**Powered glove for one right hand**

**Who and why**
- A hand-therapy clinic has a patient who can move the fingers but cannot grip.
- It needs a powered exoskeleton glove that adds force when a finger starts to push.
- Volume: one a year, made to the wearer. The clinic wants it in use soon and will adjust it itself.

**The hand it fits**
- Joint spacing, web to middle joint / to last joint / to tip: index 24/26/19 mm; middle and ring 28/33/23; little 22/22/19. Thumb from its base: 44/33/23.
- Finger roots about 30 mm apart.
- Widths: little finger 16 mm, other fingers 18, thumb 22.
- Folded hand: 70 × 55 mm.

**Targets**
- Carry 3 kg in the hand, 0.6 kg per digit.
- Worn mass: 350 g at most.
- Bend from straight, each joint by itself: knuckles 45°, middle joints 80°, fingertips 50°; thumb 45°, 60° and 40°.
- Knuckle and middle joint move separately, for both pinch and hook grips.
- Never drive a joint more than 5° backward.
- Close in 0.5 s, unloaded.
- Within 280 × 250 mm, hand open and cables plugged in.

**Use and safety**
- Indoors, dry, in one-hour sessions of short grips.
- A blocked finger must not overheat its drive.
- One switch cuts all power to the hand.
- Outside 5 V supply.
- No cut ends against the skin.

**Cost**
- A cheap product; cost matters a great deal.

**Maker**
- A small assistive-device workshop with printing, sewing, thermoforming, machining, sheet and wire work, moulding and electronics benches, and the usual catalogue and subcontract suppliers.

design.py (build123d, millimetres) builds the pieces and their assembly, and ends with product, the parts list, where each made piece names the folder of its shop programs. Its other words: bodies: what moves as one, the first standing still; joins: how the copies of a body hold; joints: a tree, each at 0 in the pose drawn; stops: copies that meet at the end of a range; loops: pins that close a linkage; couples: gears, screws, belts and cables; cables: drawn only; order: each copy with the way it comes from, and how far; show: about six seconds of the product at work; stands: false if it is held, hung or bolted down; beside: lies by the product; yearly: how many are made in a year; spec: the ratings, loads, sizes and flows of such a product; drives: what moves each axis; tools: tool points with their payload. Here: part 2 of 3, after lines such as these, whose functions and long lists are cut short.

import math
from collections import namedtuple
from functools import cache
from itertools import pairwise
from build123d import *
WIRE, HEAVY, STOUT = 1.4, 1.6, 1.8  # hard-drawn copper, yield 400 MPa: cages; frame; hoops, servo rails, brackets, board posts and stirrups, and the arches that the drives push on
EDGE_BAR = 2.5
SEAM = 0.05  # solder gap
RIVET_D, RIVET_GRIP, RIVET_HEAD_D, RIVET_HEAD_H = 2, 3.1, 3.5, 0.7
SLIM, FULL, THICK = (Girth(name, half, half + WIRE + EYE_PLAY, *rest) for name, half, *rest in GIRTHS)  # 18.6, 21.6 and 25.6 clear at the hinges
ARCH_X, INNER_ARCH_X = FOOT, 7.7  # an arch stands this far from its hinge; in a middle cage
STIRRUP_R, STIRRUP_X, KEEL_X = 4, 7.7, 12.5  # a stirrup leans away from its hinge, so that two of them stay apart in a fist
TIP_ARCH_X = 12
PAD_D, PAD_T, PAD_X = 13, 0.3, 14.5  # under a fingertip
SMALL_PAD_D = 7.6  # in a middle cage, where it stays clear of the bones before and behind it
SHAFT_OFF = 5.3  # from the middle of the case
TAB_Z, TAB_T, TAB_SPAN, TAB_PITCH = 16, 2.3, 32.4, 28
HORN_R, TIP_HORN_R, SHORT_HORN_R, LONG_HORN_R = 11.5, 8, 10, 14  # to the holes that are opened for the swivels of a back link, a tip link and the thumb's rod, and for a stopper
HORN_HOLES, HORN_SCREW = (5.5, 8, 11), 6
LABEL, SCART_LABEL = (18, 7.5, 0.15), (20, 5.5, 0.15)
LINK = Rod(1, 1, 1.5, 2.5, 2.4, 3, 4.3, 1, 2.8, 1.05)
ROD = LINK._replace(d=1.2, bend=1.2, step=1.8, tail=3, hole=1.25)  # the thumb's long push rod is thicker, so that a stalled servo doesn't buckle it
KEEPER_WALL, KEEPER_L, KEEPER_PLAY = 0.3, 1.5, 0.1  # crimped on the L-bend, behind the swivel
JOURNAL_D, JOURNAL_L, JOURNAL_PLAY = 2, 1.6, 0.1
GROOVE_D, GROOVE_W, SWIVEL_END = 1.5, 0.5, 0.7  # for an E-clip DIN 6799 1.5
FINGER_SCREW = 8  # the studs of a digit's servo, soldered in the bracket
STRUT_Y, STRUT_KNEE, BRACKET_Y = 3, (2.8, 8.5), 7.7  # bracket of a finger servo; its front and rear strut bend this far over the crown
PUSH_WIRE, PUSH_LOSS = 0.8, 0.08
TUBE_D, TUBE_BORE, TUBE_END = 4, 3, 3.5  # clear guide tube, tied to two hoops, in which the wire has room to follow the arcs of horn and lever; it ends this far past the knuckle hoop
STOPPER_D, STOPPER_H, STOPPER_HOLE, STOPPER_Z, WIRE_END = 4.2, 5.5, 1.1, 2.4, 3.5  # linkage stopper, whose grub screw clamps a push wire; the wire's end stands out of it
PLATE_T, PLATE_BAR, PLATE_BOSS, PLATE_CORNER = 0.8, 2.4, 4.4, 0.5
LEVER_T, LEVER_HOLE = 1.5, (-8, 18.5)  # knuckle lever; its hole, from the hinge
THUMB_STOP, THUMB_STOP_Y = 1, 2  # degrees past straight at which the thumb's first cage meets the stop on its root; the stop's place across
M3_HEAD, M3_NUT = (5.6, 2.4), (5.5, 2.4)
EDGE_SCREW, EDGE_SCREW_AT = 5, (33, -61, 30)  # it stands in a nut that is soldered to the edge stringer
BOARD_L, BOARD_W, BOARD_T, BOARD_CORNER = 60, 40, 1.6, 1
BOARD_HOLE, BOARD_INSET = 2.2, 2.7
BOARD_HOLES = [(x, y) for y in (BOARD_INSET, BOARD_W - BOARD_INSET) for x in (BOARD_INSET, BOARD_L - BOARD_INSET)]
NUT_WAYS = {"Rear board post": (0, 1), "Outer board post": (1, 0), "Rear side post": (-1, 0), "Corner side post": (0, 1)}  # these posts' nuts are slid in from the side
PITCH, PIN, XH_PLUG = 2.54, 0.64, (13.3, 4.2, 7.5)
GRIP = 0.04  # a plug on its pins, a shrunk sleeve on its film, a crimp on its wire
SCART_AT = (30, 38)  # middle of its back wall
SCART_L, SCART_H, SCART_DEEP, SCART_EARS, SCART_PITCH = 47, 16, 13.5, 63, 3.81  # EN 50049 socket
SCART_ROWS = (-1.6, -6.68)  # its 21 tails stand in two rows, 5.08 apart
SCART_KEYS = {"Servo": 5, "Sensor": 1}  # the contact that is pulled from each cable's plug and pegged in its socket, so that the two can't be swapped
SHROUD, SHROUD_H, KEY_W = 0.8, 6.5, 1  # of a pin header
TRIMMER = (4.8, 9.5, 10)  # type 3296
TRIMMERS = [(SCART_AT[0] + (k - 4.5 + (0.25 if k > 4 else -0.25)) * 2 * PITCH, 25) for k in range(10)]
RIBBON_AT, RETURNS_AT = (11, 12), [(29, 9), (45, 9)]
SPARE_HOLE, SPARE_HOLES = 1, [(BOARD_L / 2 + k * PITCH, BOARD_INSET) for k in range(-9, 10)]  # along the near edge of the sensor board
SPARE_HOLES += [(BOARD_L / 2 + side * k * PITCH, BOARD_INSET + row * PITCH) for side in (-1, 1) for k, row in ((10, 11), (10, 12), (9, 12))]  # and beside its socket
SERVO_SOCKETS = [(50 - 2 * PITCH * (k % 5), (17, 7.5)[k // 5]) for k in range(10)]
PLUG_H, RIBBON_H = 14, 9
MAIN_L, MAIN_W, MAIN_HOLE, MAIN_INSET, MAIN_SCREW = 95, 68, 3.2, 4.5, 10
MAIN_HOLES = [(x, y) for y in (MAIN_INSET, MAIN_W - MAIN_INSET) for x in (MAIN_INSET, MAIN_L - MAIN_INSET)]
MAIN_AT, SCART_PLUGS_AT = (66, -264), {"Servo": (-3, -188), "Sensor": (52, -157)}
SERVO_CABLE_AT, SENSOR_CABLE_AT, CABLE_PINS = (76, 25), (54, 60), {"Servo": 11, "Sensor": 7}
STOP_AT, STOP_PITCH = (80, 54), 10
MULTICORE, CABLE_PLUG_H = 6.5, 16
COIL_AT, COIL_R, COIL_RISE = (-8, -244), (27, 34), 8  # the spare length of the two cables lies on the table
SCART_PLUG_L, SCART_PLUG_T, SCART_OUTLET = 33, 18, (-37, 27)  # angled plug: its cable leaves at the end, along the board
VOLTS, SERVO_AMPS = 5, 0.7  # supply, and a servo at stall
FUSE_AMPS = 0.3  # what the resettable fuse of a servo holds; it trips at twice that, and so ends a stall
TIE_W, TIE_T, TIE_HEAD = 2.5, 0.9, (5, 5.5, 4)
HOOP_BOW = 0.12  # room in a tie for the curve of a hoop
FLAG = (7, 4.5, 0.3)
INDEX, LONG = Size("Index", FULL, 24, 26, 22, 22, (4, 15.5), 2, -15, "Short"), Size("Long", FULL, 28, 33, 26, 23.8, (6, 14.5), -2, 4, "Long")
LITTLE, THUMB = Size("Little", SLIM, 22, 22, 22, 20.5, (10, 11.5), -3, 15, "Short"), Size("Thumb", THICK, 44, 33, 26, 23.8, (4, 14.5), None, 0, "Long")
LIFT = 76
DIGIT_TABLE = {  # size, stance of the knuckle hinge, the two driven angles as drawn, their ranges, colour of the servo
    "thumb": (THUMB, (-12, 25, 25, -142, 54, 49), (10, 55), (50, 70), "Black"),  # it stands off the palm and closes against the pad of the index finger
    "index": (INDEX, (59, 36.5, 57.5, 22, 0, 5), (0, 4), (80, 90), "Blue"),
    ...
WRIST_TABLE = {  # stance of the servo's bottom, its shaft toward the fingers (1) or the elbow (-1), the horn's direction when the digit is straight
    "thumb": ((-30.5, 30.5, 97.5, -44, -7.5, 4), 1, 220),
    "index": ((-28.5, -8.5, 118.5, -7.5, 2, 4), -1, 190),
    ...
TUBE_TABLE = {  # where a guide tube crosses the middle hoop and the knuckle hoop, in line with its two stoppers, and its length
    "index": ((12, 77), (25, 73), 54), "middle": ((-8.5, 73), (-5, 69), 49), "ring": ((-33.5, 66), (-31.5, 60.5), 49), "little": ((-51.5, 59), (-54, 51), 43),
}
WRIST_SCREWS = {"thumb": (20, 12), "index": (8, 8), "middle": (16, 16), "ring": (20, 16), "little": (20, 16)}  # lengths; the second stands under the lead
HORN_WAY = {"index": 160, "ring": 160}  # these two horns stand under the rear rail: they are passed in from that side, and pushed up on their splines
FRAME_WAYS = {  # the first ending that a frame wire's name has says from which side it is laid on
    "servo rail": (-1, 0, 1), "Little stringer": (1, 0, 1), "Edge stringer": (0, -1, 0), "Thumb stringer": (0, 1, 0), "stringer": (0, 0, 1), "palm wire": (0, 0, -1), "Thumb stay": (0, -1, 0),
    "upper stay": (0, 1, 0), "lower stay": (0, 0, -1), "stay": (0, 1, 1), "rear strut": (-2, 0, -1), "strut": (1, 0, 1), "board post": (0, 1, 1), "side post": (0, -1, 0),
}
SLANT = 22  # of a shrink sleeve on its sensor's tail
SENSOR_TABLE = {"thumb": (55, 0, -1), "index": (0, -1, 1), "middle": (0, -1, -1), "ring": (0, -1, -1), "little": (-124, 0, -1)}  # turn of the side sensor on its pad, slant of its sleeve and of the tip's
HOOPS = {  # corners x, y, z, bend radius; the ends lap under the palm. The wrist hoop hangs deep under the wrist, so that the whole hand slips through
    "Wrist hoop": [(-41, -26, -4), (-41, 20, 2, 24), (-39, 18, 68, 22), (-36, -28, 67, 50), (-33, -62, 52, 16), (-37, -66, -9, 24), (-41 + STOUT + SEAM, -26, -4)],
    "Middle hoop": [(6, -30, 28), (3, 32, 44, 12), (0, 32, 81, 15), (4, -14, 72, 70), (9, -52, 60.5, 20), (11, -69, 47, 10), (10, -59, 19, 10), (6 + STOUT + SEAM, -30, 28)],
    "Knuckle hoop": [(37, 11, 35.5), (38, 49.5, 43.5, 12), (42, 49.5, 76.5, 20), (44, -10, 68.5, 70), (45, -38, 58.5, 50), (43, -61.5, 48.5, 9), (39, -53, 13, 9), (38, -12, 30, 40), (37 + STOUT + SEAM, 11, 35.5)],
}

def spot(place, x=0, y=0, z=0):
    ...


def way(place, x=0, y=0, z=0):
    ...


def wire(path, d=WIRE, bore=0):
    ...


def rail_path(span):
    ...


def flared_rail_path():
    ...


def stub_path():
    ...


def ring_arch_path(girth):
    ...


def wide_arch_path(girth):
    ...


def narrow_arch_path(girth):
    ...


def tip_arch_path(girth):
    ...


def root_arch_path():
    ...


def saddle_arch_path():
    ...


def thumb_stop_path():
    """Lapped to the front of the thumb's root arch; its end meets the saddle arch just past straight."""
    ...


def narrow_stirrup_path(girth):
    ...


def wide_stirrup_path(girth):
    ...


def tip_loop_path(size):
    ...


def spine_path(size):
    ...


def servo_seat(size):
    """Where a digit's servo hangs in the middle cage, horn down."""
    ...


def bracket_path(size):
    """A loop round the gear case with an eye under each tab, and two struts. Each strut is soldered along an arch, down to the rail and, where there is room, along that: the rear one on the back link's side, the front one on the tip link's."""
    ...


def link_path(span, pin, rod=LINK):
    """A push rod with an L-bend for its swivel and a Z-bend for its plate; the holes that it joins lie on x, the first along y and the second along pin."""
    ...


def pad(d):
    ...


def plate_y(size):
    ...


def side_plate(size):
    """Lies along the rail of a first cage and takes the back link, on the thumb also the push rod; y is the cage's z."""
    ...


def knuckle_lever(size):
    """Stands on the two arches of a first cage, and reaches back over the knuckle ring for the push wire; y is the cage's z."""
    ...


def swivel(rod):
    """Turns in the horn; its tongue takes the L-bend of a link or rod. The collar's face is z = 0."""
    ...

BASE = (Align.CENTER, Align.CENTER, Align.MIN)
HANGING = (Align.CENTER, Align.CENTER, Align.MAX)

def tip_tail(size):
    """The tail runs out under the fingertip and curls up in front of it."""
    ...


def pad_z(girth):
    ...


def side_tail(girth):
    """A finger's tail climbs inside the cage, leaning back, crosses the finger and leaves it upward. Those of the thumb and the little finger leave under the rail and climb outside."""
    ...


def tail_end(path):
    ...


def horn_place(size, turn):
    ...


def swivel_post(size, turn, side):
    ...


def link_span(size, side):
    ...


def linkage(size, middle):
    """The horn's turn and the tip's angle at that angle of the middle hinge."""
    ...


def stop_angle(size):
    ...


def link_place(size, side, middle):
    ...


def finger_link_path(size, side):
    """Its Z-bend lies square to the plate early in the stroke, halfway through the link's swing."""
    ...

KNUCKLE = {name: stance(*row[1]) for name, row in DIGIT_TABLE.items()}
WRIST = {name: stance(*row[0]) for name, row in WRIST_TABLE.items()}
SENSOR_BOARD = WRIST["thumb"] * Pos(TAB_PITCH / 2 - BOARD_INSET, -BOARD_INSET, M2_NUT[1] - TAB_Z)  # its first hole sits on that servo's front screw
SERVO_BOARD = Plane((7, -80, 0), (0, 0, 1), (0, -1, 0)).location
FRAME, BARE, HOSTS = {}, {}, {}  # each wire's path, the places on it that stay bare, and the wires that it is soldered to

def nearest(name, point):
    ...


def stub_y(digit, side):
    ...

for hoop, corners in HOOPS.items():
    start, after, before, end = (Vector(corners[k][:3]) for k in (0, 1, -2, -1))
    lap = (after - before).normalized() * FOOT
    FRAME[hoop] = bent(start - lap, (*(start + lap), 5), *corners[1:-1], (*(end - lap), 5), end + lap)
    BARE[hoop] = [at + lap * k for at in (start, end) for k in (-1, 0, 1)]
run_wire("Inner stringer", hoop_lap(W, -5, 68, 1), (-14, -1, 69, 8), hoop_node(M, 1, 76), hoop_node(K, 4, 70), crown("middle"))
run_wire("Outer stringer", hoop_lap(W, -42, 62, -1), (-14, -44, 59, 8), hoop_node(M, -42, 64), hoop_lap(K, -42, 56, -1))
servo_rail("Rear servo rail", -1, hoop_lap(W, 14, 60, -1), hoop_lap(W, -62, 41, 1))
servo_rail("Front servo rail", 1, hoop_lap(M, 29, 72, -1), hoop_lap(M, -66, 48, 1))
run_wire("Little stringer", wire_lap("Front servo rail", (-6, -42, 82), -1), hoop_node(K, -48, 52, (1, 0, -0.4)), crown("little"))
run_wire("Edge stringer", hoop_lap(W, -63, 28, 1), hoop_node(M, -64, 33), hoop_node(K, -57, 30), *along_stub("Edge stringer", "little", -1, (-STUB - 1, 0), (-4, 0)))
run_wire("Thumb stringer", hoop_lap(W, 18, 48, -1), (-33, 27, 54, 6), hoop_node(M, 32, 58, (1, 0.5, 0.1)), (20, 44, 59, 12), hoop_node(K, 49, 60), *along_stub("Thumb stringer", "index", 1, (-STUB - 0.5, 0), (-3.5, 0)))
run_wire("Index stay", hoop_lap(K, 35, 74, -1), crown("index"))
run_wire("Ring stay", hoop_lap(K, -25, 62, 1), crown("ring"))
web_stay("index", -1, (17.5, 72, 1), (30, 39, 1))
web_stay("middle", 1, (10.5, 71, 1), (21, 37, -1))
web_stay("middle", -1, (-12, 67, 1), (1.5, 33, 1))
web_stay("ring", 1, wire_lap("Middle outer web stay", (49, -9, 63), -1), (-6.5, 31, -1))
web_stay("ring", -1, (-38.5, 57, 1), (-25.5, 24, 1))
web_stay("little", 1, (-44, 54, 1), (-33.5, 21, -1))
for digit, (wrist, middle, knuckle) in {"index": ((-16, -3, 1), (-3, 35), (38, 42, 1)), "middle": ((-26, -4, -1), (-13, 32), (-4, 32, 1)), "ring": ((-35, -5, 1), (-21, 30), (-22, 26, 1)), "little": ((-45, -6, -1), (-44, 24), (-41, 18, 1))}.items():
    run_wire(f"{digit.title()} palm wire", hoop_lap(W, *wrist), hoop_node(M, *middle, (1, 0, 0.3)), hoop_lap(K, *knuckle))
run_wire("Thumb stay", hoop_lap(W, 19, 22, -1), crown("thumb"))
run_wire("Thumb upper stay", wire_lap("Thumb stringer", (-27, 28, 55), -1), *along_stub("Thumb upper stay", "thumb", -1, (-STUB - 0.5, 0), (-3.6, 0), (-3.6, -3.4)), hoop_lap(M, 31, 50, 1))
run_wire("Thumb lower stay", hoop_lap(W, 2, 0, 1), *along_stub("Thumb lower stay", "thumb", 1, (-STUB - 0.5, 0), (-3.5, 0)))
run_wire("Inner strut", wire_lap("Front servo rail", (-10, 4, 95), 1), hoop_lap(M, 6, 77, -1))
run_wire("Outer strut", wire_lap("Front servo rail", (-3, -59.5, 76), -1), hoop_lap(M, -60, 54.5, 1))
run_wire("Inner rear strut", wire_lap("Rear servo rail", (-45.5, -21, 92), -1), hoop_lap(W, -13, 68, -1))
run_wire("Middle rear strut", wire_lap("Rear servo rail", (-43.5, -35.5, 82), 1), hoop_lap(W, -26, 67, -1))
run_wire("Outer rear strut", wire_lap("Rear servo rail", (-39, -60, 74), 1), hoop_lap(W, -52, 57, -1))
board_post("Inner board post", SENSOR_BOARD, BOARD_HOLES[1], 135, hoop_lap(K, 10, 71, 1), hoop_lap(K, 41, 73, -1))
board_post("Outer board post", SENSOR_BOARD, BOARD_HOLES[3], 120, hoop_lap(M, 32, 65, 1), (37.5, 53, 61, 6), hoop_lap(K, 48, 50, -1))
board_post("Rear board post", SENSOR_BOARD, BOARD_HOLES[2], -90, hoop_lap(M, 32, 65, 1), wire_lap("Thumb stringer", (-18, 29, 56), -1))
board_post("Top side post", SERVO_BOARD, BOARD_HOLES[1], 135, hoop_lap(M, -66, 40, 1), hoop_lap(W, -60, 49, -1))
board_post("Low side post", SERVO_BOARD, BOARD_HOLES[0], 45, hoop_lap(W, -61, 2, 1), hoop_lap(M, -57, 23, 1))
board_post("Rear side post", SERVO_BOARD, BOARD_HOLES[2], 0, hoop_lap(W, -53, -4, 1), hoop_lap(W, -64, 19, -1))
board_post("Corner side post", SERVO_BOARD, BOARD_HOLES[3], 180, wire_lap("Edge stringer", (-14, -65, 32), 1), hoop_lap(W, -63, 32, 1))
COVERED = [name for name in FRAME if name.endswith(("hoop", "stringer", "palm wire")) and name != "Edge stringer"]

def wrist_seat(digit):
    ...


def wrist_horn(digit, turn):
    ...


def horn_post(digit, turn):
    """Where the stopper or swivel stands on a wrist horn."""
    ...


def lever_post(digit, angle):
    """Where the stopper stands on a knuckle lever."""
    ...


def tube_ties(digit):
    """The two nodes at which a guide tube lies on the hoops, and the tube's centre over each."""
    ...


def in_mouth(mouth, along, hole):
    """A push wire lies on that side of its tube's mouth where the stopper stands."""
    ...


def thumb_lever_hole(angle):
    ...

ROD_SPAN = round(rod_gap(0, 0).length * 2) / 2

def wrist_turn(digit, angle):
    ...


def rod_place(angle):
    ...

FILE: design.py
def rod_path():
    """Its Z-bend lies square to the side plate at half stroke."""
    half = DIGIT_TABLE["thumb"][3][0] / 2
    return link_path(ROD_SPAN, way(rod_place(half).inverse() * thumb_lever_hole(half), 0, 1, 0), ROD)


# Boards and what stands on them


def make_board(long, wide, hole, holes):
    with BuildPart() as part:
        with BuildSketch():
            RectangleRounded(long, wide, BOARD_CORNER, align=(Align.MIN, Align.MIN))
            with Locations(*holes):
                Circle(hole / 2, mode=Mode.SUBTRACT)
        extrude(amount=BOARD_T)
    return part.part


def make_sensor_board():
    with BuildPart() as part:
        add(make_board(BOARD_L, BOARD_W, BOARD_HOLE, BOARD_HOLES))
        with Locations(*SPARE_HOLES):
            Cylinder(SPARE_HOLE / 2, BOARD_T, align=BASE, mode=Mode.SUBTRACT)
    return part.part


def make_distribution_board():
    return make_board(BOARD_L, BOARD_W, BOARD_HOLE, BOARD_HOLES)


def make_processor_board():
    return make_board(MAIN_L, MAIN_W, MAIN_HOLE, MAIN_HOLES)


SCART_PINS = [((k - 9.5) * SCART_PITCH / 2, SCART_ROWS[k % 2], (5.5, 10.5)[k % 2]) for k in range(21)]  # along the socket, behind it, height; the last is the shell's
SCART_BACK = Plane((0, 0, SCART_H / 2), (-1, 0, 0), (0, 1, 0))
SCART_CONTACTS, SCART_CAVITY = [(-1.5 - x, z - SCART_H / 2) for x, _, z in SCART_PINS[:20]], (0.9, 3.2)  # on that plane


def scart_outline(less):
    """The shell of EN 50049, with its one pointed corner."""
    x, z = SCART_L / 2 - less, SCART_H / 2 - less
    with BuildSketch() as outline:
        Polygon((-x, -z), (x - 4, -z), (x - 4, 0), (x, z), (-x, z), align=None)
    return outline.sketch


def make_scart_socket():
    """The mouth faces y, the board lies at z = 0."""
    with BuildPart() as part:
        with BuildSketch(SCART_BACK):
            RectangleRounded(SCART_L + 1, SCART_H, 2)
        extrude(amount=SCART_DEEP)
        with BuildSketch(SCART_BACK.offset(2.2)):
            SlotOverall(SCART_EARS, 9)
            with GridLocations(SCART_EARS - 8, 0, 2, 1):
                Circle(1.4, mode=Mode.SUBTRACT)
        extrude(amount=2.5)
        with BuildSketch(SCART_BACK.offset(SCART_DEEP)):
            add(scart_outline(1))
            add(scart_outline(2.2), mode=Mode.SUBTRACT)
            with Locations(*SCART_CONTACTS):
                Rectangle(*SCART_CAVITY)
        extrude(amount=-10, mode=Mode.SUBTRACT)
    return part.part


def make_scart_tails():
    with BuildPart() as part:
        for x, y, z in SCART_PINS:
            with BuildSketch(Plane.YZ.offset(x)):
                Polygon((0, z), (y - 0.2, z), (y - 0.2, 0), (y + 0.2, 0), (y + 0.2, z - 0.4), (0, z - 0.4), align=None)
            extrude(amount=0.55, both=True)
    return part.part


def make_scart_plug(key):
    """Drawn as it sits in its socket, without contact number key."""
    half, (nose, outlet) = SCART_L / 2 + 1, SCART_OUTLET
    with BuildPart() as part:
        with BuildSketch(Plane((0, SCART_DEEP, SCART_H / 2))):
            Polygon((half, 0), (half, 20), (-half, SCART_PLUG_L), (nose, SCART_PLUG_L), (nose, 2 * outlet - SCART_PLUG_L), (-half, 14), (-half, 0), align=None)
        extrude(amount=SCART_PLUG_T / 2, both=True)
        fillet(part.edges().filter_by(Axis.Z), 2)
        with BuildSketch(SCART_BACK.offset(SCART_DEEP)):
            add(scart_outline(1.3))
            add(scart_outline(1.9), mode=Mode.SUBTRACT)
            with Locations(*[at for k, at in enumerate(SCART_CONTACTS, 1) if k != key]):
                Rectangle(0.6, 2.4)
        extrude(amount=-9)
        with Locations((nose, SCART_DEEP + outlet, SCART_H / 2)):
            Cylinder(MULTICORE / 2 + 0.1, 12, rotation=(0, 90, 0), mode=Mode.SUBTRACT)
    return part.part


def make_coding_peg():
    with BuildPart() as part:
        Box(SCART_CAVITY[0] + GRIP, SCART_CAVITY[1], 10, align=HANGING)
    return part.part


def make_trimmer():
    with BuildPart() as part:
        Box(*TRIMMER, align=BASE)
        with Locations((0, -0.5, 0)):
            Box(TRIMMER[0], TRIMMER[1] - 2.5, 0.4, align=BASE, mode=Mode.SUBTRACT)
    return part.part


def make_trimmer_screw():
    with BuildPart() as part, Locations((1, TRIMMER[1] / 2 - 1.3, TRIMMER[2])):
        Cylinder(1.1, 1.5, align=BASE)
        with Locations((0, 0, 1.5)):
            Box(3, 0.5, 0.7, rotation=(0, 0, 30), align=HANGING, mode=Mode.SUBTRACT)
    return part.part


def pin_grid(columns, rows=1):
    return [((i - (columns - 1) / 2) * PITCH, (j - (rows - 1) / 2) * PITCH) for i in range(columns) for j in range(rows)]


def make_header(columns, rows=1):
    """Pins at 2.54 in a shroud, with one slot for the plug's key."""
    long, wide = columns * PITCH + 0.2, rows * PITCH + 0.1
    with BuildPart() as part:
        Box(long + 2 * SHROUD, wide + 2 * SHROUD, PITCH + SHROUD_H, align=BASE)
        with Locations((0, 0, PITCH)):
            Box(long, wide, SHROUD_H, align=BASE, mode=Mode.SUBTRACT)
        with Locations((-PITCH / 2, wide / 2, PITCH)):
            Box(KEY_W + 0.3, 2 * SHROUD, SHROUD_H, align=BASE, mode=Mode.SUBTRACT)
        with Locations(*pin_grid(columns, rows)):
            Box(PIN, PIN, PITCH + 6, align=BASE)
    return part.part


def make_plug(columns, rows=1, high=PLUG_H):
    with BuildPart() as part:
        Box(columns * PITCH, rows * PITCH - 0.1, high, align=BASE)
        with Locations(*pin_grid(columns, rows)):
            Box(PIN - GRIP, PIN - GRIP, 6.2, align=BASE, mode=Mode.SUBTRACT)
            with Locations((0, 0, high)):
                Box(1.8, 1.8, 2, align=HANGING, mode=Mode.SUBTRACT)
        with Locations((-PITCH / 2, rows * PITCH / 2, 0)):  # key
            Box(KEY_W, 2 * SHROUD, 5, align=BASE)
    return part.part


def make_cable_plug(columns):
    """A hooded plug on the end of a multicore cable."""
    with BuildPart() as part:
        add(make_plug(columns, 2, CABLE_PLUG_H / 2 + 2))
        with BuildSketch(Plane.XY.offset(CABLE_PLUG_H / 2)):
            Rectangle(columns * PITCH + 1, MULTICORE + 2)
        with BuildSketch(Plane.XY.offset(CABLE_PLUG_H)):
            Rectangle(MULTICORE + 4, MULTICORE + 2)
        loft()
        with Locations((0, 0, CABLE_PLUG_H)):
            Cylinder(MULTICORE / 2 + 0.1, 5, align=HANGING, mode=Mode.SUBTRACT)
    return part.part


def make_stop_switch():
    with BuildPart() as part:
        Box(19, 13, 12, align=BASE)
        with BuildSketch(Plane.XZ):
            Polygon((-7, 12), (7, 12), (7, 16), (0, 13.5), (-7, 13), align=None)
        extrude(amount=4.5, both=True)
    return part.part


def make_white_socket():
    """JST XH, five ways."""
    with BuildPart() as part:
        Box(14.9, 5.8, 7, align=BASE)
        with Locations((0, 0, 2)):
            Box(XH_PLUG[0] - GRIP, XH_PLUG[1] - GRIP, 5, align=BASE, mode=Mode.SUBTRACT)
            with Locations((0, -2.5)), GridLocations(7.5, 0, 2, 1):
                Box(1.4, 1, 5, align=BASE, mode=Mode.SUBTRACT)
    return part.part


def make_white_plug():
    with BuildPart() as part:
        Box(*XH_PLUG, align=BASE)
        with Locations((0, -2.4)), GridLocations(7.5, 0, 2, 1):
            Box(1.2, 0.8, 6, align=BASE)
        with Locations(*[(x, y, XH_PLUG[2]) for x, y in pin_grid(5)]):
            Box(1.8, 2, 2, align=HANGING, mode=Mode.SUBTRACT)
    return part.part


# Ties, flags and splices: the wires run along z, the head or flag points along x


def make_tie(half_x, half_y, corner):
    with BuildPart() as part:
        with BuildSketch():
            RectangleRounded(2 * (half_x + TIE_T), 2 * (half_y + TIE_T), corner + TIE_T)
        extrude(amount=TIE_W / 2, both=True)
        with BuildPart():
            with Locations((half_x + TIE_HEAD[2] / 2 + 0.1, 0, 0)):
                head = Box(TIE_HEAD[2], TIE_HEAD[1], TIE_HEAD[0])
            fillet(head.edges(), 1.2)
        with Locations((half_x + TIE_HEAD[2] + 0.1, 0.6, 0)):  # the cut end of the strap
            Box(1, TIE_T + 0.3, TIE_W + 0.2, mode=Mode.SUBTRACT)
        with BuildSketch():
            RectangleRounded(2 * half_x, 2 * half_y, corner)
        extrude(amount=TIE_W, both=True, mode=Mode.SUBTRACT)
    return part.part


def make_loom_tie(bore):
    return make_tie(bore / 2, bore / 2, bore / 2 - 0.01)


def make_tube_tie():
    """Lies slantwise round a guide tube and a hoop."""
    return make_tie((TUBE_D + STOUT + HOOP_BOW) / 2, (TUBE_D * math.sqrt(2) + TIE_W) / 2, 1)


def make_flag(bore):
    with BuildPart() as part:
        with BuildSketch():
            Circle(bore / 2 + FLAG[2])
            Rectangle(bore / 2 + FLAG[1], FLAG[2], align=(Align.MIN, Align.CENTER))
            Circle(bore / 2, mode=Mode.SUBTRACT)
        extrude(amount=FLAG[0] / 2, both=True)
    return part.part


def make_splice(bore, long):
    with BuildPart() as part:
        with BuildSketch(Plane.XZ):
            r, end = bore / 2, long / 2
            Polygon((r, -end), (r + 0.4, -end), (r + 1.1, 3 - end), (r + 1.1, end - 3), (r + 0.4, end), (r, end), align=None)
        revolve(axis=Axis.Z)
    return part.part


# The bent wires, plates and swivels, one by one


def make_wrist_hoop():
    return wire(FRAME["Wrist hoop"], STOUT)


def make_middle_hoop():
    return wire(FRAME["Middle hoop"], STOUT)


def make_knuckle_hoop():
    return wire(FRAME["Knuckle hoop"], STOUT)


def make_thumb_root_arch():
    return wire(root_arch_path(), STOUT)


def make_knuckle_stub():
    return wire(stub_path())


def make_thumb_saddle_arch():
    return wire(saddle_arch_path(), STOUT)


def make_thumb_flared_rail():
    return wire(flared_rail_path())


def make_thumb_first_rail():
    return wire(rail_path(THUMB.first))


def make_thumb_wide_arch():
    return wire(wide_arch_path(THICK), STOUT)


def make_thumb_side_plate():
    return side_plate(THUMB)


def make_thumb_stop():
    return wire(thumb_stop_path(), STOUT)


def make_sensor_pad():
    return pad(PAD_D)


def make_small_sensor_pad():
    return pad(SMALL_PAD_D)


def make_thumb_narrow_arch():
    return wire(narrow_arch_path(THICK), STOUT)


def make_long_middle_rail():
    return wire(rail_path(LONG.middle))


def make_thumb_narrow_stirrup():
    return wire(narrow_stirrup_path(THICK), STOUT)


def make_thumb_bracket():
    return wire(bracket_path(THUMB), STOUT)


def make_thumb_tip_arch():
    return wire(tip_arch_path(THICK))


def make_thumb_tip_loop():
    return wire(tip_loop_path(THUMB))


def make_thumb_wide_stirrup():
    return wire(wide_stirrup_path(THICK), STOUT)


def make_thumb_tip_spine():
    return wire(spine_path(THUMB))


def make_thumb_back_link():
    return wire(finger_link_path(THUMB, 1), LINK.d)


def make_link_swivel():
    return swivel(LINK)


def make_thumb_tip_link():
    return wire(finger_link_path(THUMB, -1), LINK.d)


def make_ring_arch():
    return wire(ring_arch_path(FULL))


def make_wide_arch():
    return wire(wide_arch_path(FULL), STOUT)


def make_short_first_rail():
    return wire(rail_path(INDEX.first))


def make_wide_stirrup():
    return wire(wide_stirrup_path(FULL), STOUT)


def make_short_side_plate():
    return side_plate(INDEX)


def make_short_knuckle_lever():
    return knuckle_lever(INDEX)


def make_narrow_arch():
    return wire(narrow_arch_path(FULL), STOUT)


def make_short_middle_rail():
    return wire(rail_path(INDEX.middle))


def make_narrow_stirrup():
    return wire(narrow_stirrup_path(FULL), STOUT)


def make_index_bracket():
    return wire(bracket_path(INDEX), STOUT)


def make_tip_arch():
    return wire(tip_arch_path(FULL))


def make_short_tip_loop():
    return wire(tip_loop_path(INDEX))


def make_short_tip_spine():
    return wire(spine_path(INDEX))


def make_index_back_link():
    return wire(finger_link_path(INDEX, 1), LINK.d)


def make_index_tip_link():
    return wire(finger_link_path(INDEX, -1), LINK.d)


def make_long_first_rail():
    return wire(rail_path(LONG.first))


def make_long_side_plate():
    return side_plate(LONG)


def make_long_knuckle_lever():
    return knuckle_lever(LONG)


def make_long_bracket():
    return wire(bracket_path(LONG), STOUT)


def make_long_tip_loop():
    return wire(tip_loop_path(LONG))


def make_long_tip_spine():
    return wire(spine_path(LONG))


def make_long_back_link():
    return wire(finger_link_path(LONG, 1), LINK.d)


def make_long_tip_link():
    return wire(finger_link_path(LONG, -1), LINK.d)


def make_little_ring_arch():
    return wire(ring_arch_path(SLIM))


def make_little_wide_arch():
    return wire(wide_arch_path(SLIM), STOUT)


def make_little_rail():
    return wire(rail_path(LITTLE.first))


def make_little_wide_stirrup():
    return wire(wide_stirrup_path(SLIM), STOUT)


def make_little_side_plate():
    return side_plate(LITTLE)


def make_little_knuckle_lever():
    return knuckle_lever(LITTLE)


def make_little_narrow_arch():
    return wire(narrow_arch_path(SLIM), STOUT)


def make_little_narrow_stirrup():
    return wire(narrow_stirrup_path(SLIM), STOUT)


def make_little_bracket():
    return wire(bracket_path(LITTLE), STOUT)


def make_little_tip_arch():
    return wire(tip_arch_path(SLIM))


def make_little_tip_loop():
    return wire(tip_loop_path(LITTLE))


def make_little_tip_spine():
    return wire(spine_path(LITTLE))


def make_little_back_link():
    return wire(finger_link_path(LITTLE, 1), LINK.d)


def make_little_tip_link():
    return wire(finger_link_path(LITTLE, -1), LINK.d)


def make_rear_servo_rail():
    return wire(FRAME["Rear servo rail"], STOUT)


def make_front_servo_rail():
    return wire(FRAME["Front servo rail"], STOUT)


def make_inner_stringer():
    return wire(FRAME["Inner stringer"], HEAVY)


def make_outer_stringer():
    return wire(FRAME["Outer stringer"], HEAVY)


def make_little_stringer():
    return wire(FRAME["Little stringer"], HEAVY)


def make_edge_stringer():
    return wire(FRAME["Edge stringer"], EDGE_BAR)


def make_thumb_stringer():
    return wire(FRAME["Thumb stringer"], HEAVY)


def make_index_stay():
    return wire(FRAME["Index stay"], HEAVY)


def make_ring_stay():
    return wire(FRAME["Ring stay"], HEAVY)


def make_index_outer_web_stay():
    return wire(FRAME["Index outer web stay"])


def make_middle_inner_web_stay():
    return wire(FRAME["Middle inner web stay"])


def make_middle_outer_web_stay():
    return wire(FRAME["Middle outer web stay"])


def make_ring_inner_web_stay():
    return wire(FRAME["Ring inner web stay"])


def make_ring_outer_web_stay():
    return wire(FRAME["Ring outer web stay"])


def make_little_inner_web_stay():
    return wire(FRAME["Little inner web stay"])


def make_index_palm_wire():
    return wire(FRAME["Index palm wire"])


def make_middle_palm_wire():
    return wire(FRAME["Middle palm wire"])


def make_ring_palm_wire():
    return wire(FRAME["Ring palm wire"])


def make_little_palm_wire():
    return wire(FRAME["Little palm wire"])


def make_thumb_stay():
    return wire(FRAME["Thumb stay"], HEAVY)


def make_thumb_upper_stay():
    return wire(FRAME["Thumb upper stay"], HEAVY)


def make_thumb_lower_stay():
    return wire(FRAME["Thumb lower stay"], HEAVY)


def make_inner_strut():
    return wire(FRAME["Inner strut"], HEAVY)


def make_outer_strut():
    return wire(FRAME["Outer strut"], HEAVY)


def make_inner_rear_strut():
    return wire(FRAME["Inner rear strut"], HEAVY)


def make_middle_rear_strut():
    return wire(FRAME["Middle rear strut"], HEAVY)


def make_outer_rear_strut():
    return wire(FRAME["Outer rear strut"], HEAVY)


def make_inner_board_post():
    return wire(FRAME["Inner board post"], STOUT)


def make_outer_board_post():
    return wire(FRAME["Outer board post"], STOUT)


def make_rear_board_post():
    return wire(FRAME["Rear board post"], STOUT)


def make_top_side_post():
    return wire(FRAME["Top side post"], STOUT)


def make_low_side_post():
    return wire(FRAME["Low side post"], STOUT)


def make_rear_side_post():
    return wire(FRAME["Rear side post"], STOUT)


def make_corner_side_post():
    return wire(FRAME["Corner side post"], STOUT)


def make_thumb_push_rod():
    return wire(rod_path(), ROD.d)


def make_rod_swivel():
    return swivel(ROD)


# Layout: every copy with its body and place, what joins it, and its step in the order of assembly

COPIES, BODIES, JOINS, JOINTS, LOOPS, COUPLES, STOPS, DRIVES, TOOLS, CABLES = {}, {"frame": []}, [], [], [], [], [], [], [], []
HERE, TURNED = Location(), Rot(0, 0, 180)


def xyz(v):
    return [round(c, 3) for c in v]


def put(piece, body, place=HERE):
    COPIES.setdefault(piece, []).append(place)
    name = f"{piece}-{len(COPIES[piece])}"
    BODIES.setdefault(body, []).append(name)
    return name


def join(kind, one, *others):
    JOINS.extend([one, other, kind] for other in others)


def step(copies, direction=None, travel=30, **words):
    copies = [copies] if isinstance(copies, str) else list(copies)
    return {"put": copies, **({"from": xyz(direction), "travel": travel} if direction is not None else {}), **words}


def aside(name, steps, direction=None, travel=30, **words):
    """Steps that build a group aside and bring it in."""
    return [{"group": name, "steps": steps}, step("@" + name, direction, travel, **words)]


def lay_wire(piece, body, place, direction=None, covers=(HERE,), **words):
    """A wire with its coverings: its name and its steps."""
    name = put(piece, body, place)
    if not covers:
        return name, [step(name, direction, **words)]
    threaded = [step(put(piece + " covering", body, place * cover), along=name) for cover in covers]
    return name, aside(name + " covered", [step(name), *threaded], direction, **words)


def hinge(name, on, moves, place, axis, **words):
    JOINTS.append({"name": name, "type": "hinge", "on": on, "moves": moves, "at": xyz(place.position), "axis": xyz(way(place, *axis)), **words})


def lay_sensor(body, seat, stirrup, disc, piece, tail, turn, slant):
    """A pad on the stirrup and a sensor on the pad: the steps for each, and the place where the sensor's wires start."""
    disc, place = put(disc, body, seat), seat * Pos(0, 0, PAD_T) * Rot(0, 0, turn)
    end = place * tail_end(tail) * Rot(0, 0, slant)
    sensor, sleeve = put(piece, body, place), put("Shrink sleeve", body, end)
    join("solder", disc, stirrup)
    join("glue", sensor, disc)  # by its adhesive back
    join("press", sleeve, sensor)  # shrunk on by heat
    return [step(disc, way(seat, 1, 0, 0))], [step(sensor, in_place="threaded"), step(sleeve, way(end, 1, 0, 0), 5)], end


def lay_cage(body, cage, rails, arches, stirrup=None):
    """Rails and the arches over them, each (piece, place, coverings), and the stirrup under them: the names of the rails, those of the others, and the steps."""
    up, wires, steps = way(cage, 0, 0, 1), [], []
    parts = [(arches[0], None), *[(rail, -up) for rail in rails], *[(arch, up) for arch in arches[1:]], *[((stirrup, HERE, [HERE]), -up)] * bool(stirrup)]
    for (piece, place, covers), direction in parts:
        name, more = lay_wire(piece, body, cage * place, direction, covers)
        wires, steps = wires + [name], steps + more
    rails, hoops = wires[1:1 + len(rails)], wires[:1] + wires[1 + len(rails):]
    for name in rails:
        join("solder", name, *hoops)
    return rails, hoops, steps


def lay_rivets(body, cage, inner):
    """Through the inner eyes at those y. Each is set on the bench, on a horn of the anvil, over a shim that leaves the hinge its play."""
    heads = [cage * Rot(math.copysign(90, -y), 0, 0) * Pos(0, 0, abs(y) - WIRE / 2 + RIVET_GRIP) for y in inner]
    return [step(put("Hinge rivet", body, head), way(head, 0, 0, 1), 5) for head in heads]


def lay_servo(kind, body, output, seat, horn, piece):
    """A servo with its label and horn: the names of case and output, and the steps for the servo, the horn and its screw."""
    out = way(seat, 0, 0, 1)
    case, shaft = put(f"{kind} servo", body, seat), put(f"{kind} servo output", output, seat)
    label = put("Label", body, seat * Pos(-SHAFT_OFF, 0, 0))
    arm = put(piece, output, horn)
    screw = put(f"Screw M2x{HORN_SCREW}", output, horn)
    join("glue", label, case)
    join("press", arm, shaft)  # on its splines
    return case, shaft, [step([case, shaft, put(f"{kind} servo screws", body, seat)]), step(label, -out), step(arm, out), step(screw, out)]


def lay_swivel(piece, body, place):
    post, clip = put(piece, body, place), put("Swivel clip", body, place * Pos(0, 0, -JOURNAL_L - GROOVE_W + 0.05) * Rot(0, 0, 180))
    return [step(post, way(place, 0, 0, 1), 5), step(clip, way(place, 1, 0, 0), 5)]


def lay_bolt(body, place, shank, grip, size="M2", side=None, nut_side=None):
    """A screw whose head bears at place and whose shank runs up its z, and its nut, set with thread locker. Either may come in from the side."""
    up = way(place, 0, 0, 1)
    screw = put(f"Screw {size}x{shank}", body, place * Rot(180, 0, 0))
    coming = step(screw, -up, shank + 0.2) if side is None else step(screw, side, 40)
    nut, off = put(f"Nut {size}", body, place * Pos(0, 0, grip) * Rot(0, 0, 30)), shank - grip + 0.2
    return [coming, step(nut, up, off + 1) if nut_side is None else step(nut, path=[xyz(up * off), xyz(nut_side * 20)])]


def lay_servo_screws(body, seat, shanks, from_side=False):
    """Heads under the wire eyes, nuts on the tabs: the steps for the screws, and those for the nuts."""
    holes = {end: seat * Pos(-SHAFT_OFF + end * TAB_PITCH / 2, 0, TAB_Z + TAB_T + STOUT) * Rot(180, 0, 0) for end in (-1, 1)}
    bolts = [lay_bolt(body, hole, shank, STOUT + TAB_T, side=way(seat, end, 0, 0) if from_side else None) for (end, hole), shank in zip(holes.items(), shanks)]
    return [screw for screw, _ in bolts], [nut for _, nut in bolts]


def drive(joint, case, shaft, kind, turn, reach, loss=0):
    """Torque is rated where the linkage gives least, speed over the whole stroke; a servo holds for long what its fuse lets through."""
    stall, speed = {"Blue": 0.16, "Black": 0.18}[kind], 500  # N m and degrees a second at 5 V
    peak = stall * (1 - loss) * min((turn(angle + 5) - turn(angle)) / 5 for angle in range(0, reach, 5))
    DRIVES.append({"joint": joint, "by": [case, shaft], "rated": round(peak * FUSE_AMPS / SERVO_AMPS, 3), "peak": round(peak, 3), "speed": round(speed * reach / (turn(reach) - turn(0))), "brake": False})


def cable(d, finish, *through):
    CABLES.append({"d": d, "finish": finish, "through": [[body, xyz(at), xyz(Vector(heading).normalized())] for body, at, heading in through]})


HAND = Pos(0, 0, LIFT)
WIRES = {}  # the copy of each frame wire
OUTLETS, SENSOR_ENDS, PLUG_TOPS = {}, {}, {}  # where the loom's wires begin and end: (body, place)


def knuckle_joint(digit):
    return "thumb base" if digit == "thumb" else f"{digit} knuckle"


def fitted_name(girth, piece):
    return f"{girth.name} {piece}".strip().capitalize()

def lay_digit(digit):
    """A knuckle ring and three cages on rivets, with sensors, servo and links: the steps that build the bare digit, and those that fit it out once the frame is soldered."""
    size, _, angles, ranges, kind = DIGIT_TABLE[digit]
    girth, thumb, (turn, tip_angle) = size.girth, digit == "thumb", linkage(size, angles[1])
    at_ring = HAND * KNUCKLE[digit]
    at_first = at_ring * Rot(0, angles[0], 0)
    at_middle = at_first * Pos(size.first, 0, 0) * Rot(0, angles[1], 0)
    at_tip = at_middle * Pos(size.middle, 0, 0) * Rot(0, tip_angle, 0)
    first, middle, tip, horn_body = (f"{digit} {part}" for part in ("first cage", "middle cage", "tip cage", "horn"))
    narrow_arch, wide_arch, narrow_stirrup, wide_stirrup = (fitted_name(girth, f"{width} {piece}") for piece in ("arch", "stirrup") for width in ("narrow", "wide"))
    span, (side_way, side_slant, tip_slant) = "Short" if size == INDEX else size.name, SENSOR_TABLE[digit]
    roots, sides = [stub_y(digit, side) for side in (1, -1)], (girth.narrow, -girth.narrow)

    arch = ("Thumb root arch", Pos(-ARCH_X, 0, 0), [HERE]) if thumb else (fitted_name(girth, "ring arch"), Pos(-ARCH_X, 0, 0) * TURNED, [HERE, TURNED])
    stubs, (ring_arch,), ring_steps = lay_cage("frame", at_ring, [("Knuckle stub", Pos(0, y, 0), []) for y in roots], [arch])
    WIRES[digit, "crown"], WIRES[digit, "stub", 1], WIRES[digit, "stub", -1] = ring_arch, *stubs

    rail = "Little rail" if size == LITTLE else f"{span} first rail"
    rails = [("Thumb flared rail" if thumb else rail, Pos(0, girth.wide, 0), []), (rail, Pos(0, -girth.wide, 0), [])]
    arches = [("Thumb saddle arch" if thumb else wide_arch, Pos(ARCH_X, 0, 0), [HERE]), (wide_arch, Pos(size.first - ARCH_X, 0, 0), [HERE])]
    rails, hoops, first_steps = lay_cage(first, at_first, rails, arches)
    plate = put(f"{span} side plate", first, at_first * Pos(0, -plate_y(size), 0) * Rot(90, 0, 0))
    join("solder", plate, rails[1], *hoops)
    first_steps.append(step(plate, way(at_first, 0, -1, 0)))
    if not thumb:
        lever = put(f"{span} knuckle lever", first, at_first * Pos(0, size.lever + LEVER_T / 2, 0) * Rot(90, 0, 0))
        join("solder", lever, *hoops)
        first_steps.append(step(lever, way(at_first, 0, 0, 1)))
    else:
        stop = put("Thumb stop", "frame", at_ring)
        join("solder", stop, ring_arch)
        ring_steps.append(step(stop, way(at_ring, 1, 0, 0)))
        STOPS.append({"joint": knuckle_joint(digit), "at": -angles[0] - THUMB_STOP, "between": [stop, hoops[0]]})

    rail = "Little rail" if size == LITTLE else f"{size.kind} middle rail"
    rails = [(rail, Pos(0, y, 0), [HERE] * (size.kind == "Long" and y > 0)) for y in sides]
    arches = [(narrow_arch, Pos(INNER_ARCH_X, 0, 0), [HERE]), (narrow_arch, Pos(size.middle - INNER_ARCH_X, 0, 0), [TURNED])]
    rails, middle_hoops, middle_steps = lay_cage(middle, at_middle, rails, arches, narrow_stirrup)
    bracket = put(f"{size.name} bracket", middle, at_middle)
    studs, nuts = lay_servo_screws(middle, at_middle * servo_seat(size), (FINGER_SCREW, FINGER_SCREW))
    join("solder", bracket, *middle_hoops[:2], *rails[:1 if size == LITTLE else 2], *[stud["put"][0] for stud in studs])
    middle_steps += aside(f"{digit} bracket", [step(bracket), *studs], way(at_middle, 0, 0, 1))

    seat = at_middle * Pos(girth.lean, 0, pad_z(girth))
    disc, fitted, end = lay_sensor(middle, seat, middle_hoops[-1], "Small sensor pad", fitted_name(girth, "side sensor"), side_tail(girth), side_way, side_slant * SLANT)
    middle_steps += disc
    SENSOR_ENDS[digit, "side"] = middle, end

    (loop,), hoops, tip_steps = lay_cage(tip, at_tip, [(f"{span} tip loop", HERE, [HERE])], [(fitted_name(girth, "tip arch"), Pos(TIP_ARCH_X, 0, 0), [HERE])], wide_stirrup)
    spine, more = lay_wire(f"{span} tip spine", tip, at_tip, way(at_tip, 1, 0, 0))
    plate = put("Tip plate", tip, at_tip * Pos(0, plate_y(size) + PLATE_T, 0) * Rot(90, 0, 0))
    join("solder", spine, loop, hoops[0])
    join("solder", plate, loop, hoops[0])
    disc, sensor, end = lay_sensor(tip, at_tip * Pos(PAD_X, 0, pad_z(girth)), hoops[-1], "Sensor pad", f"{size.kind} tip sensor", tip_tail(size), 0, tip_slant * SLANT)
    tip_steps, fitted = tip_steps + more + disc + [step(plate, way(at_tip, 0, 1, 0))], fitted + sensor
    SENSOR_ENDS[digit, "tip"] = tip, end

    bench = aside(f"{digit} knuckle ring", ring_steps)
    for body, cage, steps, inner in ((first, at_first, first_steps, roots), (middle, at_middle, middle_steps, sides), (tip, at_tip, tip_steps, sides)):
        bench += aside(body, steps, way(cage, 1, 0, 0)) + lay_rivets(body, cage, inner)

    seat, horn = at_middle * servo_seat(size), at_middle * horn_place(size, turn)
    case, shaft, servo_steps = lay_servo(kind, middle, horn_body, seat, horn, "Double horn")
    OUTLETS[digit, "finger"] = middle, seat
    # The horn meets its bracket just past straight, well above the skin, and so stops the middle hinge and the tip. The other end of each range is the controller's.
    straight = round(stop_angle(size) - angles[1], 2)
    hinge(knuckle_joint(digit), "frame", first, at_first, (0, 1, 0), range=[-angles[0] - THUMB_STOP * thumb, ranges[0] - angles[0]])
    hinge(f"{digit} middle", first, middle, at_middle, (0, 1, 0), range=[straight, ranges[1] - angles[1]])
    STOPS.append({"joint": f"{digit} middle", "at": straight, "between": [servo_steps[2]["put"][0], bracket]})
    hinge(f"{digit} tip", middle, tip, at_tip, (0, 1, 0))
    hinge(horn_body, middle, horn_body, horn, (0, 0, 1))
    drive(f"{digit} middle", case, shaft, kind, lambda angle: linkage(size, angle)[0], ranges[1])
    TOOLS.append({"on": loop, "at": xyz(spot(at_tip, KEEL_X, 0, girth.keel)), "payload_kg": 0.6})

    links = []
    for side, which, target in ((1, "back", first), (-1, "tip", tip)):
        place = at_middle * link_place(size, side, angles[1])
        link, more = lay_link(f"{size.name} {which} link", f"{digit} {which}", horn_body, target, at_middle * swivel_post(size, turn, side), place, spot(place, link_span(size, side)))
        servo_steps += more
        links += link
    past = [xyz(way(seat, *move)) for move in ((0, 0, 1.5 - FINGER_SCREW), (0, BRACKET_Y, 0), (0, 0, -30))]  # off the studs, and the horn out of the bracket's open side
    return aside(digit, bench, way(at_ring, 1, 0, 0), 40), fitted + aside(f"{digit} servo", servo_steps, path=past) + nuts + links


def lay_link(piece, name, horn_body, target, post, link, hole, kind="Link", keeper_way=(-40, 0, 0)):
    """A link from a swivel at post on a horn to the hole in a plate: the steps for the link, and those for the swivel."""
    swivel_body, link_body, axis = f"{name} swivel", f"{name} link", way(post, 0, 0, 1)
    pivot = Plane(post.position, way(link, 0, 1, 0).cross(axis), axis).location
    hinge(swivel_body, horn_body, swivel_body, pivot, (0, 0, 1))
    hinge(link_body, swivel_body, link_body, link, (0, 1, 0))
    LOOPS.append({"between": [link_body, target], "at": xyz(hole), "type": "ball"})  # a Z-bend in a wide hole
    rod, keeper = put(piece, link_body, link), put(f"{kind} keeper", link_body, link * Pos(0, LINK.tongue / 2 + KEEPER_PLAY, 0) * Rot(-90, 0, 0))
    join("crimp", keeper, rod)
    hooked = step(rod, in_place="threaded")  # the Z-bend is worked through the plate, and the straight pin swung into the swivel
    return [hooked, step(keeper, path=[xyz(way(link, 0, KEEPER_L + 1, 0)), xyz(way(pivot, *keeper_way))])], lay_swivel(f"{kind} swivel", swivel_body, pivot)


def lay_hoops():
    """They stand on the jig with the riveted digits."""
    steps = []
    for name in HOOPS:
        WIRES[name], more = lay_wire(name, "frame", HAND, Vector(1, 0, 0))
        steps += more
    return steps


def lay_frame():
    """Each wire is laid on and soldered; the thin web stays are threaded in between the stubs of neighbouring digits."""
    steps = []
    for name, hosts in HOSTS.items():
        coming = {"in_place": "threaded"} if name.endswith("web stay") else {"direction": next(Vector(side).normalized() for ending, side in FRAME_WAYS.items() if name.endswith(ending)), "travel": 40}
        WIRES[name], more = lay_wire(name, "frame", HAND, covers=[HERE] * (name in COVERED), **coming)
        join("solder", WIRES[name], *dict.fromkeys(WIRES[host] for host in hosts))
        steps += more
    return steps


def lay_edge_screw():
    _, at, along = nearest("Edge stringer", EDGE_SCREW_AT)
    place = HAND * Plane(at, along, along.cross(Vector(0, 1, 0))).location * Pos(0, -(EDGE_BAR + M3_NUT[0]) / 2 - SEAM, -M3_NUT[1] / 2)
    nut, screw = put("Nut M3", "frame", place), put("Edge screw", "frame", place * Pos(0, 0, M3_NUT[1]))
    join("solder", nut, WIRES["Edge stringer"])
    return [step(nut, way(place, 0, -1, 0)), step(screw, way(place, 0, 0, 1), 2 * EDGE_SCREW)]


def lay_push_wire(digit, horn_body, angle, reach):
    """The guide tube with its ties, and the wire with a stopper at each end: the steps for the horn's stopper, and the others."""
    nodes, centres = tube_ties(digit)
    along, steps = (centres[1] - centres[0]).normalized(), []
    rear, front = (spot(HAND, *(centres[1] + along * s)) for s in (TUBE_END - TUBE_TABLE[digit][2], TUBE_END))
    tube = put(f"{digit.title()} guide tube", "frame", Plane(rear, z_dir=along).location)
    steps.append(step(tube, in_place="threaded"))
    for at, centre in zip(nodes, centres):
        slant = math.copysign(1, at.out.cross(at.along).dot(along))  # the way that crosses the hoop more squarely
        tie = put("Tube tie", "frame", HAND * Plane(centre - at.out * (STOUT + HOOP_BOW) / 2, at.out, along + at.out.cross(along) * slant).location)
        join("tie", tie, tube, f"{at.host}-1")
        steps.append(step(tie, in_place="tied"))

    joint, lever_body, stoppers, mouths = knuckle_joint(digit), f"{digit} first cage", [], []
    ratio = round((wrist_turn(digit, reach) - wrist_turn(digit, 0)) / reach, 2)  # the mean over the stroke
    COUPLES.append({"follows": horn_body, "drive": joint, "ratio": ratio, "cable": True})
    for end, body, post, turning in (("horn", horn_body, HAND * horn_post(digit, wrist_turn(digit, angle)), -ratio), ("lever", lever_body, HAND * lever_post(digit, angle), 1)):
        hole, axis, name = spot(post, 0, 0, STOPPER_Z), way(post, 0, 0, 1), f"{digit} {end} stopper"
        mouth = in_mouth(rear if end == "horn" else front, along, hole)
        heading = mouth - hole if end == "horn" else hole - mouth
        mouths.append(("frame", mouth, along + heading.normalized()))
        heading = (heading - axis * heading.dot(axis)).normalized()
        place = Plane(post.position, heading, axis).location
        hinge(name, body, name, place, (0, 0, 1))
        COUPLES.append({"follows": name, "drive": joint, "ratio": turning, "cable": True})  # the wire keeps it in line
        line = [(name, -WIRE_END), (body, 0), (name, STOPPER_D / 2)] if end == "horn" else [(name, -STOPPER_D / 2), (body, 0), (name, WIRE_END)]
        stoppers.append((lay_swivel("Linkage stopper", name, place), [(on, hole + heading * s, heading) for on, s in line]))
    (on_horn, start), (on_lever, end) = stoppers
    cable(PUSH_WIRE, "steel", *start, *mouths, *end)
    return on_horn, on_lever + steps


def lay_knuckle_drive(digit):
    """A wrist servo on two studs, its horn fitted on the bench where that passes the rails, and the wire or rod that it pushes: the steps for the servo, and those for the rest."""
    _, _, (angle, _), (reach, _), _ = DIGIT_TABLE[digit]
    seat, horn, body = HAND * wrist_seat(digit), HAND * wrist_horn(digit, wrist_turn(digit, angle)), f"{digit} wrist horn"
    case, shaft, (*servo, arm, screw) = lay_servo("Blue", "frame", body, seat, horn, "Short horn" if digit == "thumb" else "Long horn")
    OUTLETS[digit, "wrist"] = "frame", seat
    hinge(body, "frame", body, horn, (0, 0, 1))
    drive(knuckle_joint(digit), case, shaft, "Blue", lambda angle: wrist_turn(digit, angle), reach, PUSH_LOSS * (digit != "thumb"))
    if digit == "thumb":
        fitted, on_horn = lay_link("Thumb push rod", "thumb rod", body, "thumb first cage", horn * Pos(SHORT_HORN_R, 0, SEAM), HAND * rod_place(angle), (HAND * thumb_lever_hole(angle)).position, "Rod", (-20, 0, 30))
    else:
        on_horn, fitted = lay_push_wire(digit, body, angle, reach)

    out = way(seat, 0, 0, 1)
    screws, nuts = lay_servo_screws("frame", seat, WRIST_SCREWS[digit], from_side=True)
    for stud, rail in zip(screws, ("Rear", "Front")[::WRIST_TABLE[digit][1]]):
        join("solder", stud["put"][0], f"{rail} servo rail-1")
    if digit not in HORN_WAY:
        return screws + aside(f"{digit} wrist servo", [*servo, arm, screw, *on_horn], -out, 40) + nuts, fitted
    gap = way(WRIST[digit] * Rot(0, 0, HORN_WAY[digit]), 60, 0, 0)
    steps = screws + aside(f"{digit} wrist servo", servo, -out, 35) + nuts + aside(f"{digit} wrist arm", [arm, *on_horn], path=[xyz(out * 3.5), xyz(gap)])
    return steps + [screw | {"travel": 2 * HORN_SCREW}], fitted


def lay_part(piece, board, place, at, turn=0):
    """A bought part soldered on a board."""
    place = place * Pos(*at, BOARD_T) * Rot(0, 0, turn)
    name = put(piece, "frame", place)
    join("solder", name, board)
    return name, place


def lay_plug(piece, socket, place, high):
    plug = put(piece, "frame", place * Pos(0, 0, high))
    join("press", plug, socket)
    return step(plug, way(place, 0, 0, 1), 8)


def lay_glove_board(piece, place, posts, key):
    """A board with its SCART socket: its name, the steps on the bench, those that solder a nut under each post's eye, and those for the screws."""
    board = put(piece, "frame", place)
    socket, at = lay_part("SCART socket", board, place, SCART_AT)
    tails, _ = lay_part("SCART tails", board, place, SCART_AT)
    peg = put("Coding peg", "frame", at * SCART_BACK.location * Pos(*SCART_CONTACTS[key - 1], SCART_DEEP))
    join("press", peg, socket)
    screws, nuts = [], []
    for post, (x, y) in posts.items():
        screw, nut = lay_bolt("frame", place * Pos(x, y, BOARD_T) * Rot(180, 0, 0), 5, BOARD_T + STOUT, nut_side=way(place, *NUT_WAYS[post]) if post in NUT_WAYS else None)
        join("solder", nut["put"][0], post + "-1")
        screws, nuts = screws + [screw], nuts + [nut]
    return board, [step(board), step([socket, tails], way(place, 0, 0, 1)), step(peg, way(place, 0, 1, 0), 12)], nuts, screws


def lay_sensor_board():
    place = HAND * SENSOR_BOARD
    up = way(place, 0, 0, 1)
    board, bench, soldered, bolts = lay_glove_board("Sensor board", place, dict(zip(("Rear board post", "Outer board post"), BOARD_HOLES[2:])), SCART_KEYS["Sensor"])
    stud, nut = lay_bolt("frame", place * Pos(*BOARD_HOLES[1], -STOUT), 8, STOUT + BOARD_T)
    join("solder", stud["put"][0], "Inner board post-1")
    soldered.append(stud)
    bolts += [nut, step(put("Nut M2", "frame", place * Pos(*BOARD_HOLES[0], BOARD_T) * Rot(0, 0, 30)), up, 12)]
    label = put("Socket label", "frame", place * Pos(SCART_AT[0] + 2, SCART_AT[1] + SCART_DEEP - 4, BOARD_T + SCART_H + SCART_LABEL[2]))
    join("glue", label, bench[1]["put"][0])
    bench.append(step(label, up))
    for at in TRIMMERS:
        trimmer, there = lay_part("Trimmer", board, place, at)
        bench.append(step([trimmer, put("Trimmer screw", "frame", there)], up))
    header, there = lay_part("Ribbon header", board, place, RIBBON_AT, turn=90)
    bench.append(step(header, up))
    plugs = [lay_plug("Ribbon plug", header, there, PITCH)]
    PLUG_TOPS["ribbon"] = [there * Pos(x, y, PITCH + RIBBON_H - 1) for x, y in pin_grid(5, 2)]
    PLUG_TOPS["returns"] = []
    for at in RETURNS_AT:
        socket, there = lay_part("White socket", board, place, at)
        bench.append(step(socket, up))
        plugs.append(lay_plug("White plug", socket, there, 2))
        PLUG_TOPS["returns"] += [there * Pos(x, y, 8.5) for x, y in pin_grid(5)]
    return soldered + aside("sensor board", bench, up) + bolts + plugs


def lay_distribution_board():
    place = HAND * SERVO_BOARD
    up = way(place, 0, 0, 1)
    board, bench, soldered, bolts = lay_glove_board("Distribution board", place, dict(zip(("Low side post", "Top side post", "Rear side post", "Corner side post"), BOARD_HOLES)), SCART_KEYS["Servo"])
    plugs = []
    for k, at in enumerate(SERVO_SOCKETS):
        header, there = lay_part("Servo header", board, place, at, turn=90)
        bench.append(step(header, up))
        plugs.append(lay_plug("Servo plug", header, there, PITCH))
        PLUG_TOPS[k] = [there * Pos(x, y, PITCH + PLUG_H - 1) for x, y in pin_grid(3)]
    return soldered + aside("distribution board", bench, up) + bolts + plugs


def lay_processor_board():
    place, up = Pos(*MAIN_AT, MAIN_SCREW - BOARD_T), Vector(0, 0, 1)
    board = put("Processor board", "frame", place)
    steps = [step(board), step(lay_part("Stop switch", board, place, STOP_AT)[0], up)]
    for hole in MAIN_HOLES:
        steps += lay_bolt("frame", place * Pos(*hole, BOARD_T) * Rot(180, 0, 0), MAIN_SCREW, BOARD_T, size="M3")
    steps = aside("processor board", steps, up)
    for (name, lies), at, turn, r in zip(SCART_PLUGS_AT.items(), (SERVO_CABLE_AT, SENSOR_CABLE_AT), (90, 0), COIL_R):
        header, there = lay_part(f"{name} cable header", board, place, at, turn)
        steps += [step(header, up), lay_plug(f"{name} cable plug", header, there, PITCH)]
        top, end = spot(there, 0, 0, PITCH + CABLE_PLUG_H - 4), Vector(*lies, SCART_PLUG_T / 2)
        plug = Pos(end) * Rot(0, 0, 180 * (name == "Servo")) * Pos(-SCART_OUTLET[0], -SCART_DEEP - SCART_OUTLET[1], -SCART_H / 2)
        steps.append(step(put(f"{name} SCART plug", "frame", plug), up))
        turns = [Pos(*COIL_AT, MULTICORE / 2 + COIL_RISE * k / 4) * Rot(0, 0, 90 * k) for k in range(8)]
        coil = [(spot(lap, 0, r, 0), way(lap, -1, 0, 0)) for lap in turns]
        first, last, inward = coil[0][0], coil[-1][0], way(plug, 1, 0, 0)
        line = [(top, up), (top + up * 6, up), (Vector(top.X - 30, (top.Y + first.Y) / 2, top.Z + 34), (-1, (first.Y - top.Y) / 70, 0)), (first + (32, 0, 1), (-1, 0, -0.1)), *coil,
                (Vector(last.X + 3, end.Y - 22, end.Z), (0, 1, 0)), (end - inward * 3, inward), (end + inward * 5, inward)]
        cable(MULTICORE, "black rubber", *[("frame", *point) for point in line])
    return steps


ORDER = lay_hoops()
DIGITS = [lay_digit(digit) for digit in DIGIT_TABLE]
ORDER += [s for bare, _ in DIGITS for s in bare] + lay_frame() + lay_edge_screw()
ORDER += [s for _, fitted in DIGITS for s in fitted]
KNUCKLE_DRIVES = [lay_knuckle_drive(digit) for digit in WRIST]
ORDER += [s for servo, _ in KNUCKLE_DRIVES for s in servo]
ORDER += [s for _, rod in KNUCKLE_DRIVES for s in rod]
ORDER += lay_sensor_board() + lay_distribution_board()
WORN = len(BODIES["frame"])
ORDER += lay_processor_board()
BESIDE = [name for name in BODIES["frame"][WORN:] if name != "Servo SCART plug-1"]  # that plug lies apart from them, at the end of its cable


# Loom. A stop is a place that wires pass together; "tie", "flag" and "splice" put that piece round them, "flat" lays them side by side.

Stop = namedtuple("Stop", "body x y z kind", defaults=("",))
COLOURS = {"black": "#151515", "white": "#e8e6e0", "grey": "#8e8a88", "brown": "#6e3a28", "red": "#c81c24", "orange": "#e87418", "yellow": "#dcc040",
           "green": "#24904c", "blue": "#1c4c9c", "purple": "#5c449c", "pink": "#d87c80"}
BUNDLES = {3: (1.2, "Small"), 7: (1.55, "Medium"), 12: (2.05, "Large"), 19: (2.55, "Trunk"), 31: (3.25, "Wide")}  # most wires: radius in cores, name


def via(body, *stops):
    return [Stop(body, *stop) for stop in stops]


def cage(digit, which, *stops):
    return via(f"{digit} {which} cage", *stops)


HEAD, FAN, CROSS, MID, SPAN, FORK, DROP, EDGE = via("frame", (47, 38, 113, "tie"), (52, 22, 108), (50, 6, 99), (49, -10, 92, "tie"), (48, -28, 86), (47, -43, 80, "tie"), (48, -64, 74), (52, -81, 65, "tie"))
TRUNK = [MID, CROSS, FAN, HEAD]
SIDE = via("frame", (38, -49, 81, "tie"), (27, -48, 84, "flag"), (16, -52, 86, "tie"), (11, -63, 87, "splice"), (10, -75, 86, "tie"), (9, -88, 82), (6, -102, 75, "tie"))
REAR = via("frame", (-48, 4, 104, "tie"), (-48, -19, 106, "tie"), (-46, -34, 100), (-43, -50, 92, "tie"), (-40, -70, 79), (-39, -88, 69, "tie"), (-38, -102, 62), (-27, -106, 55, "tie"))
HANK, HANK_END = Stop("frame", -22, -116, 66, "tie"), Stop("frame", 8, -112, 60)

INDEX_ROOT = via("frame", (66, 11, 99, "tie"), (62, 27, 103, "tie"))
INDEX_ARCH = cage("index", "middle", (125, 32, 118, "tie"), (127, 20, 104)) + cage("middle", "middle", (119, 13, 88), (99, 7, 88)) + cage("middle", "first", (83, -2, 95))
INDEX_BEND = via("frame", (72, 0, 96, "flag"))
MIDDLE_TIES = cage("middle", "middle", (136, 1, 102, "tie"), (98, -13, 113, "tie")) + via("frame", (83, -21, 107, "tie"))
MIDDLE_ROOT = via("frame", (70, -25, 95, "flag"), (57, -20, 91))
RING_ARCH = cage("ring", "middle", (123, -27, 104, "tie"), (107, -30, 121), (94, -41, 116)) + cage("ring", "first", (82, -55, 97))
RING_ROOT = via("frame", (68, -55, 78, "tie"), (57, -50, 79))
LITTLE_ARCH = cage("little", "middle", (115, -66, 88, "tie"), (92, -64, 107)) + cage("little", "first", (77, -73, 100)) + via("frame", (62, -86, 75))
THUMB_LEAD = cage("thumb", "middle", (1, 85, -13, "tie")) + cage("thumb", "first", (-15, 65, 5, "tie")) + via("frame", (-29, 50, 28))  # it hangs under the seated sensor plug
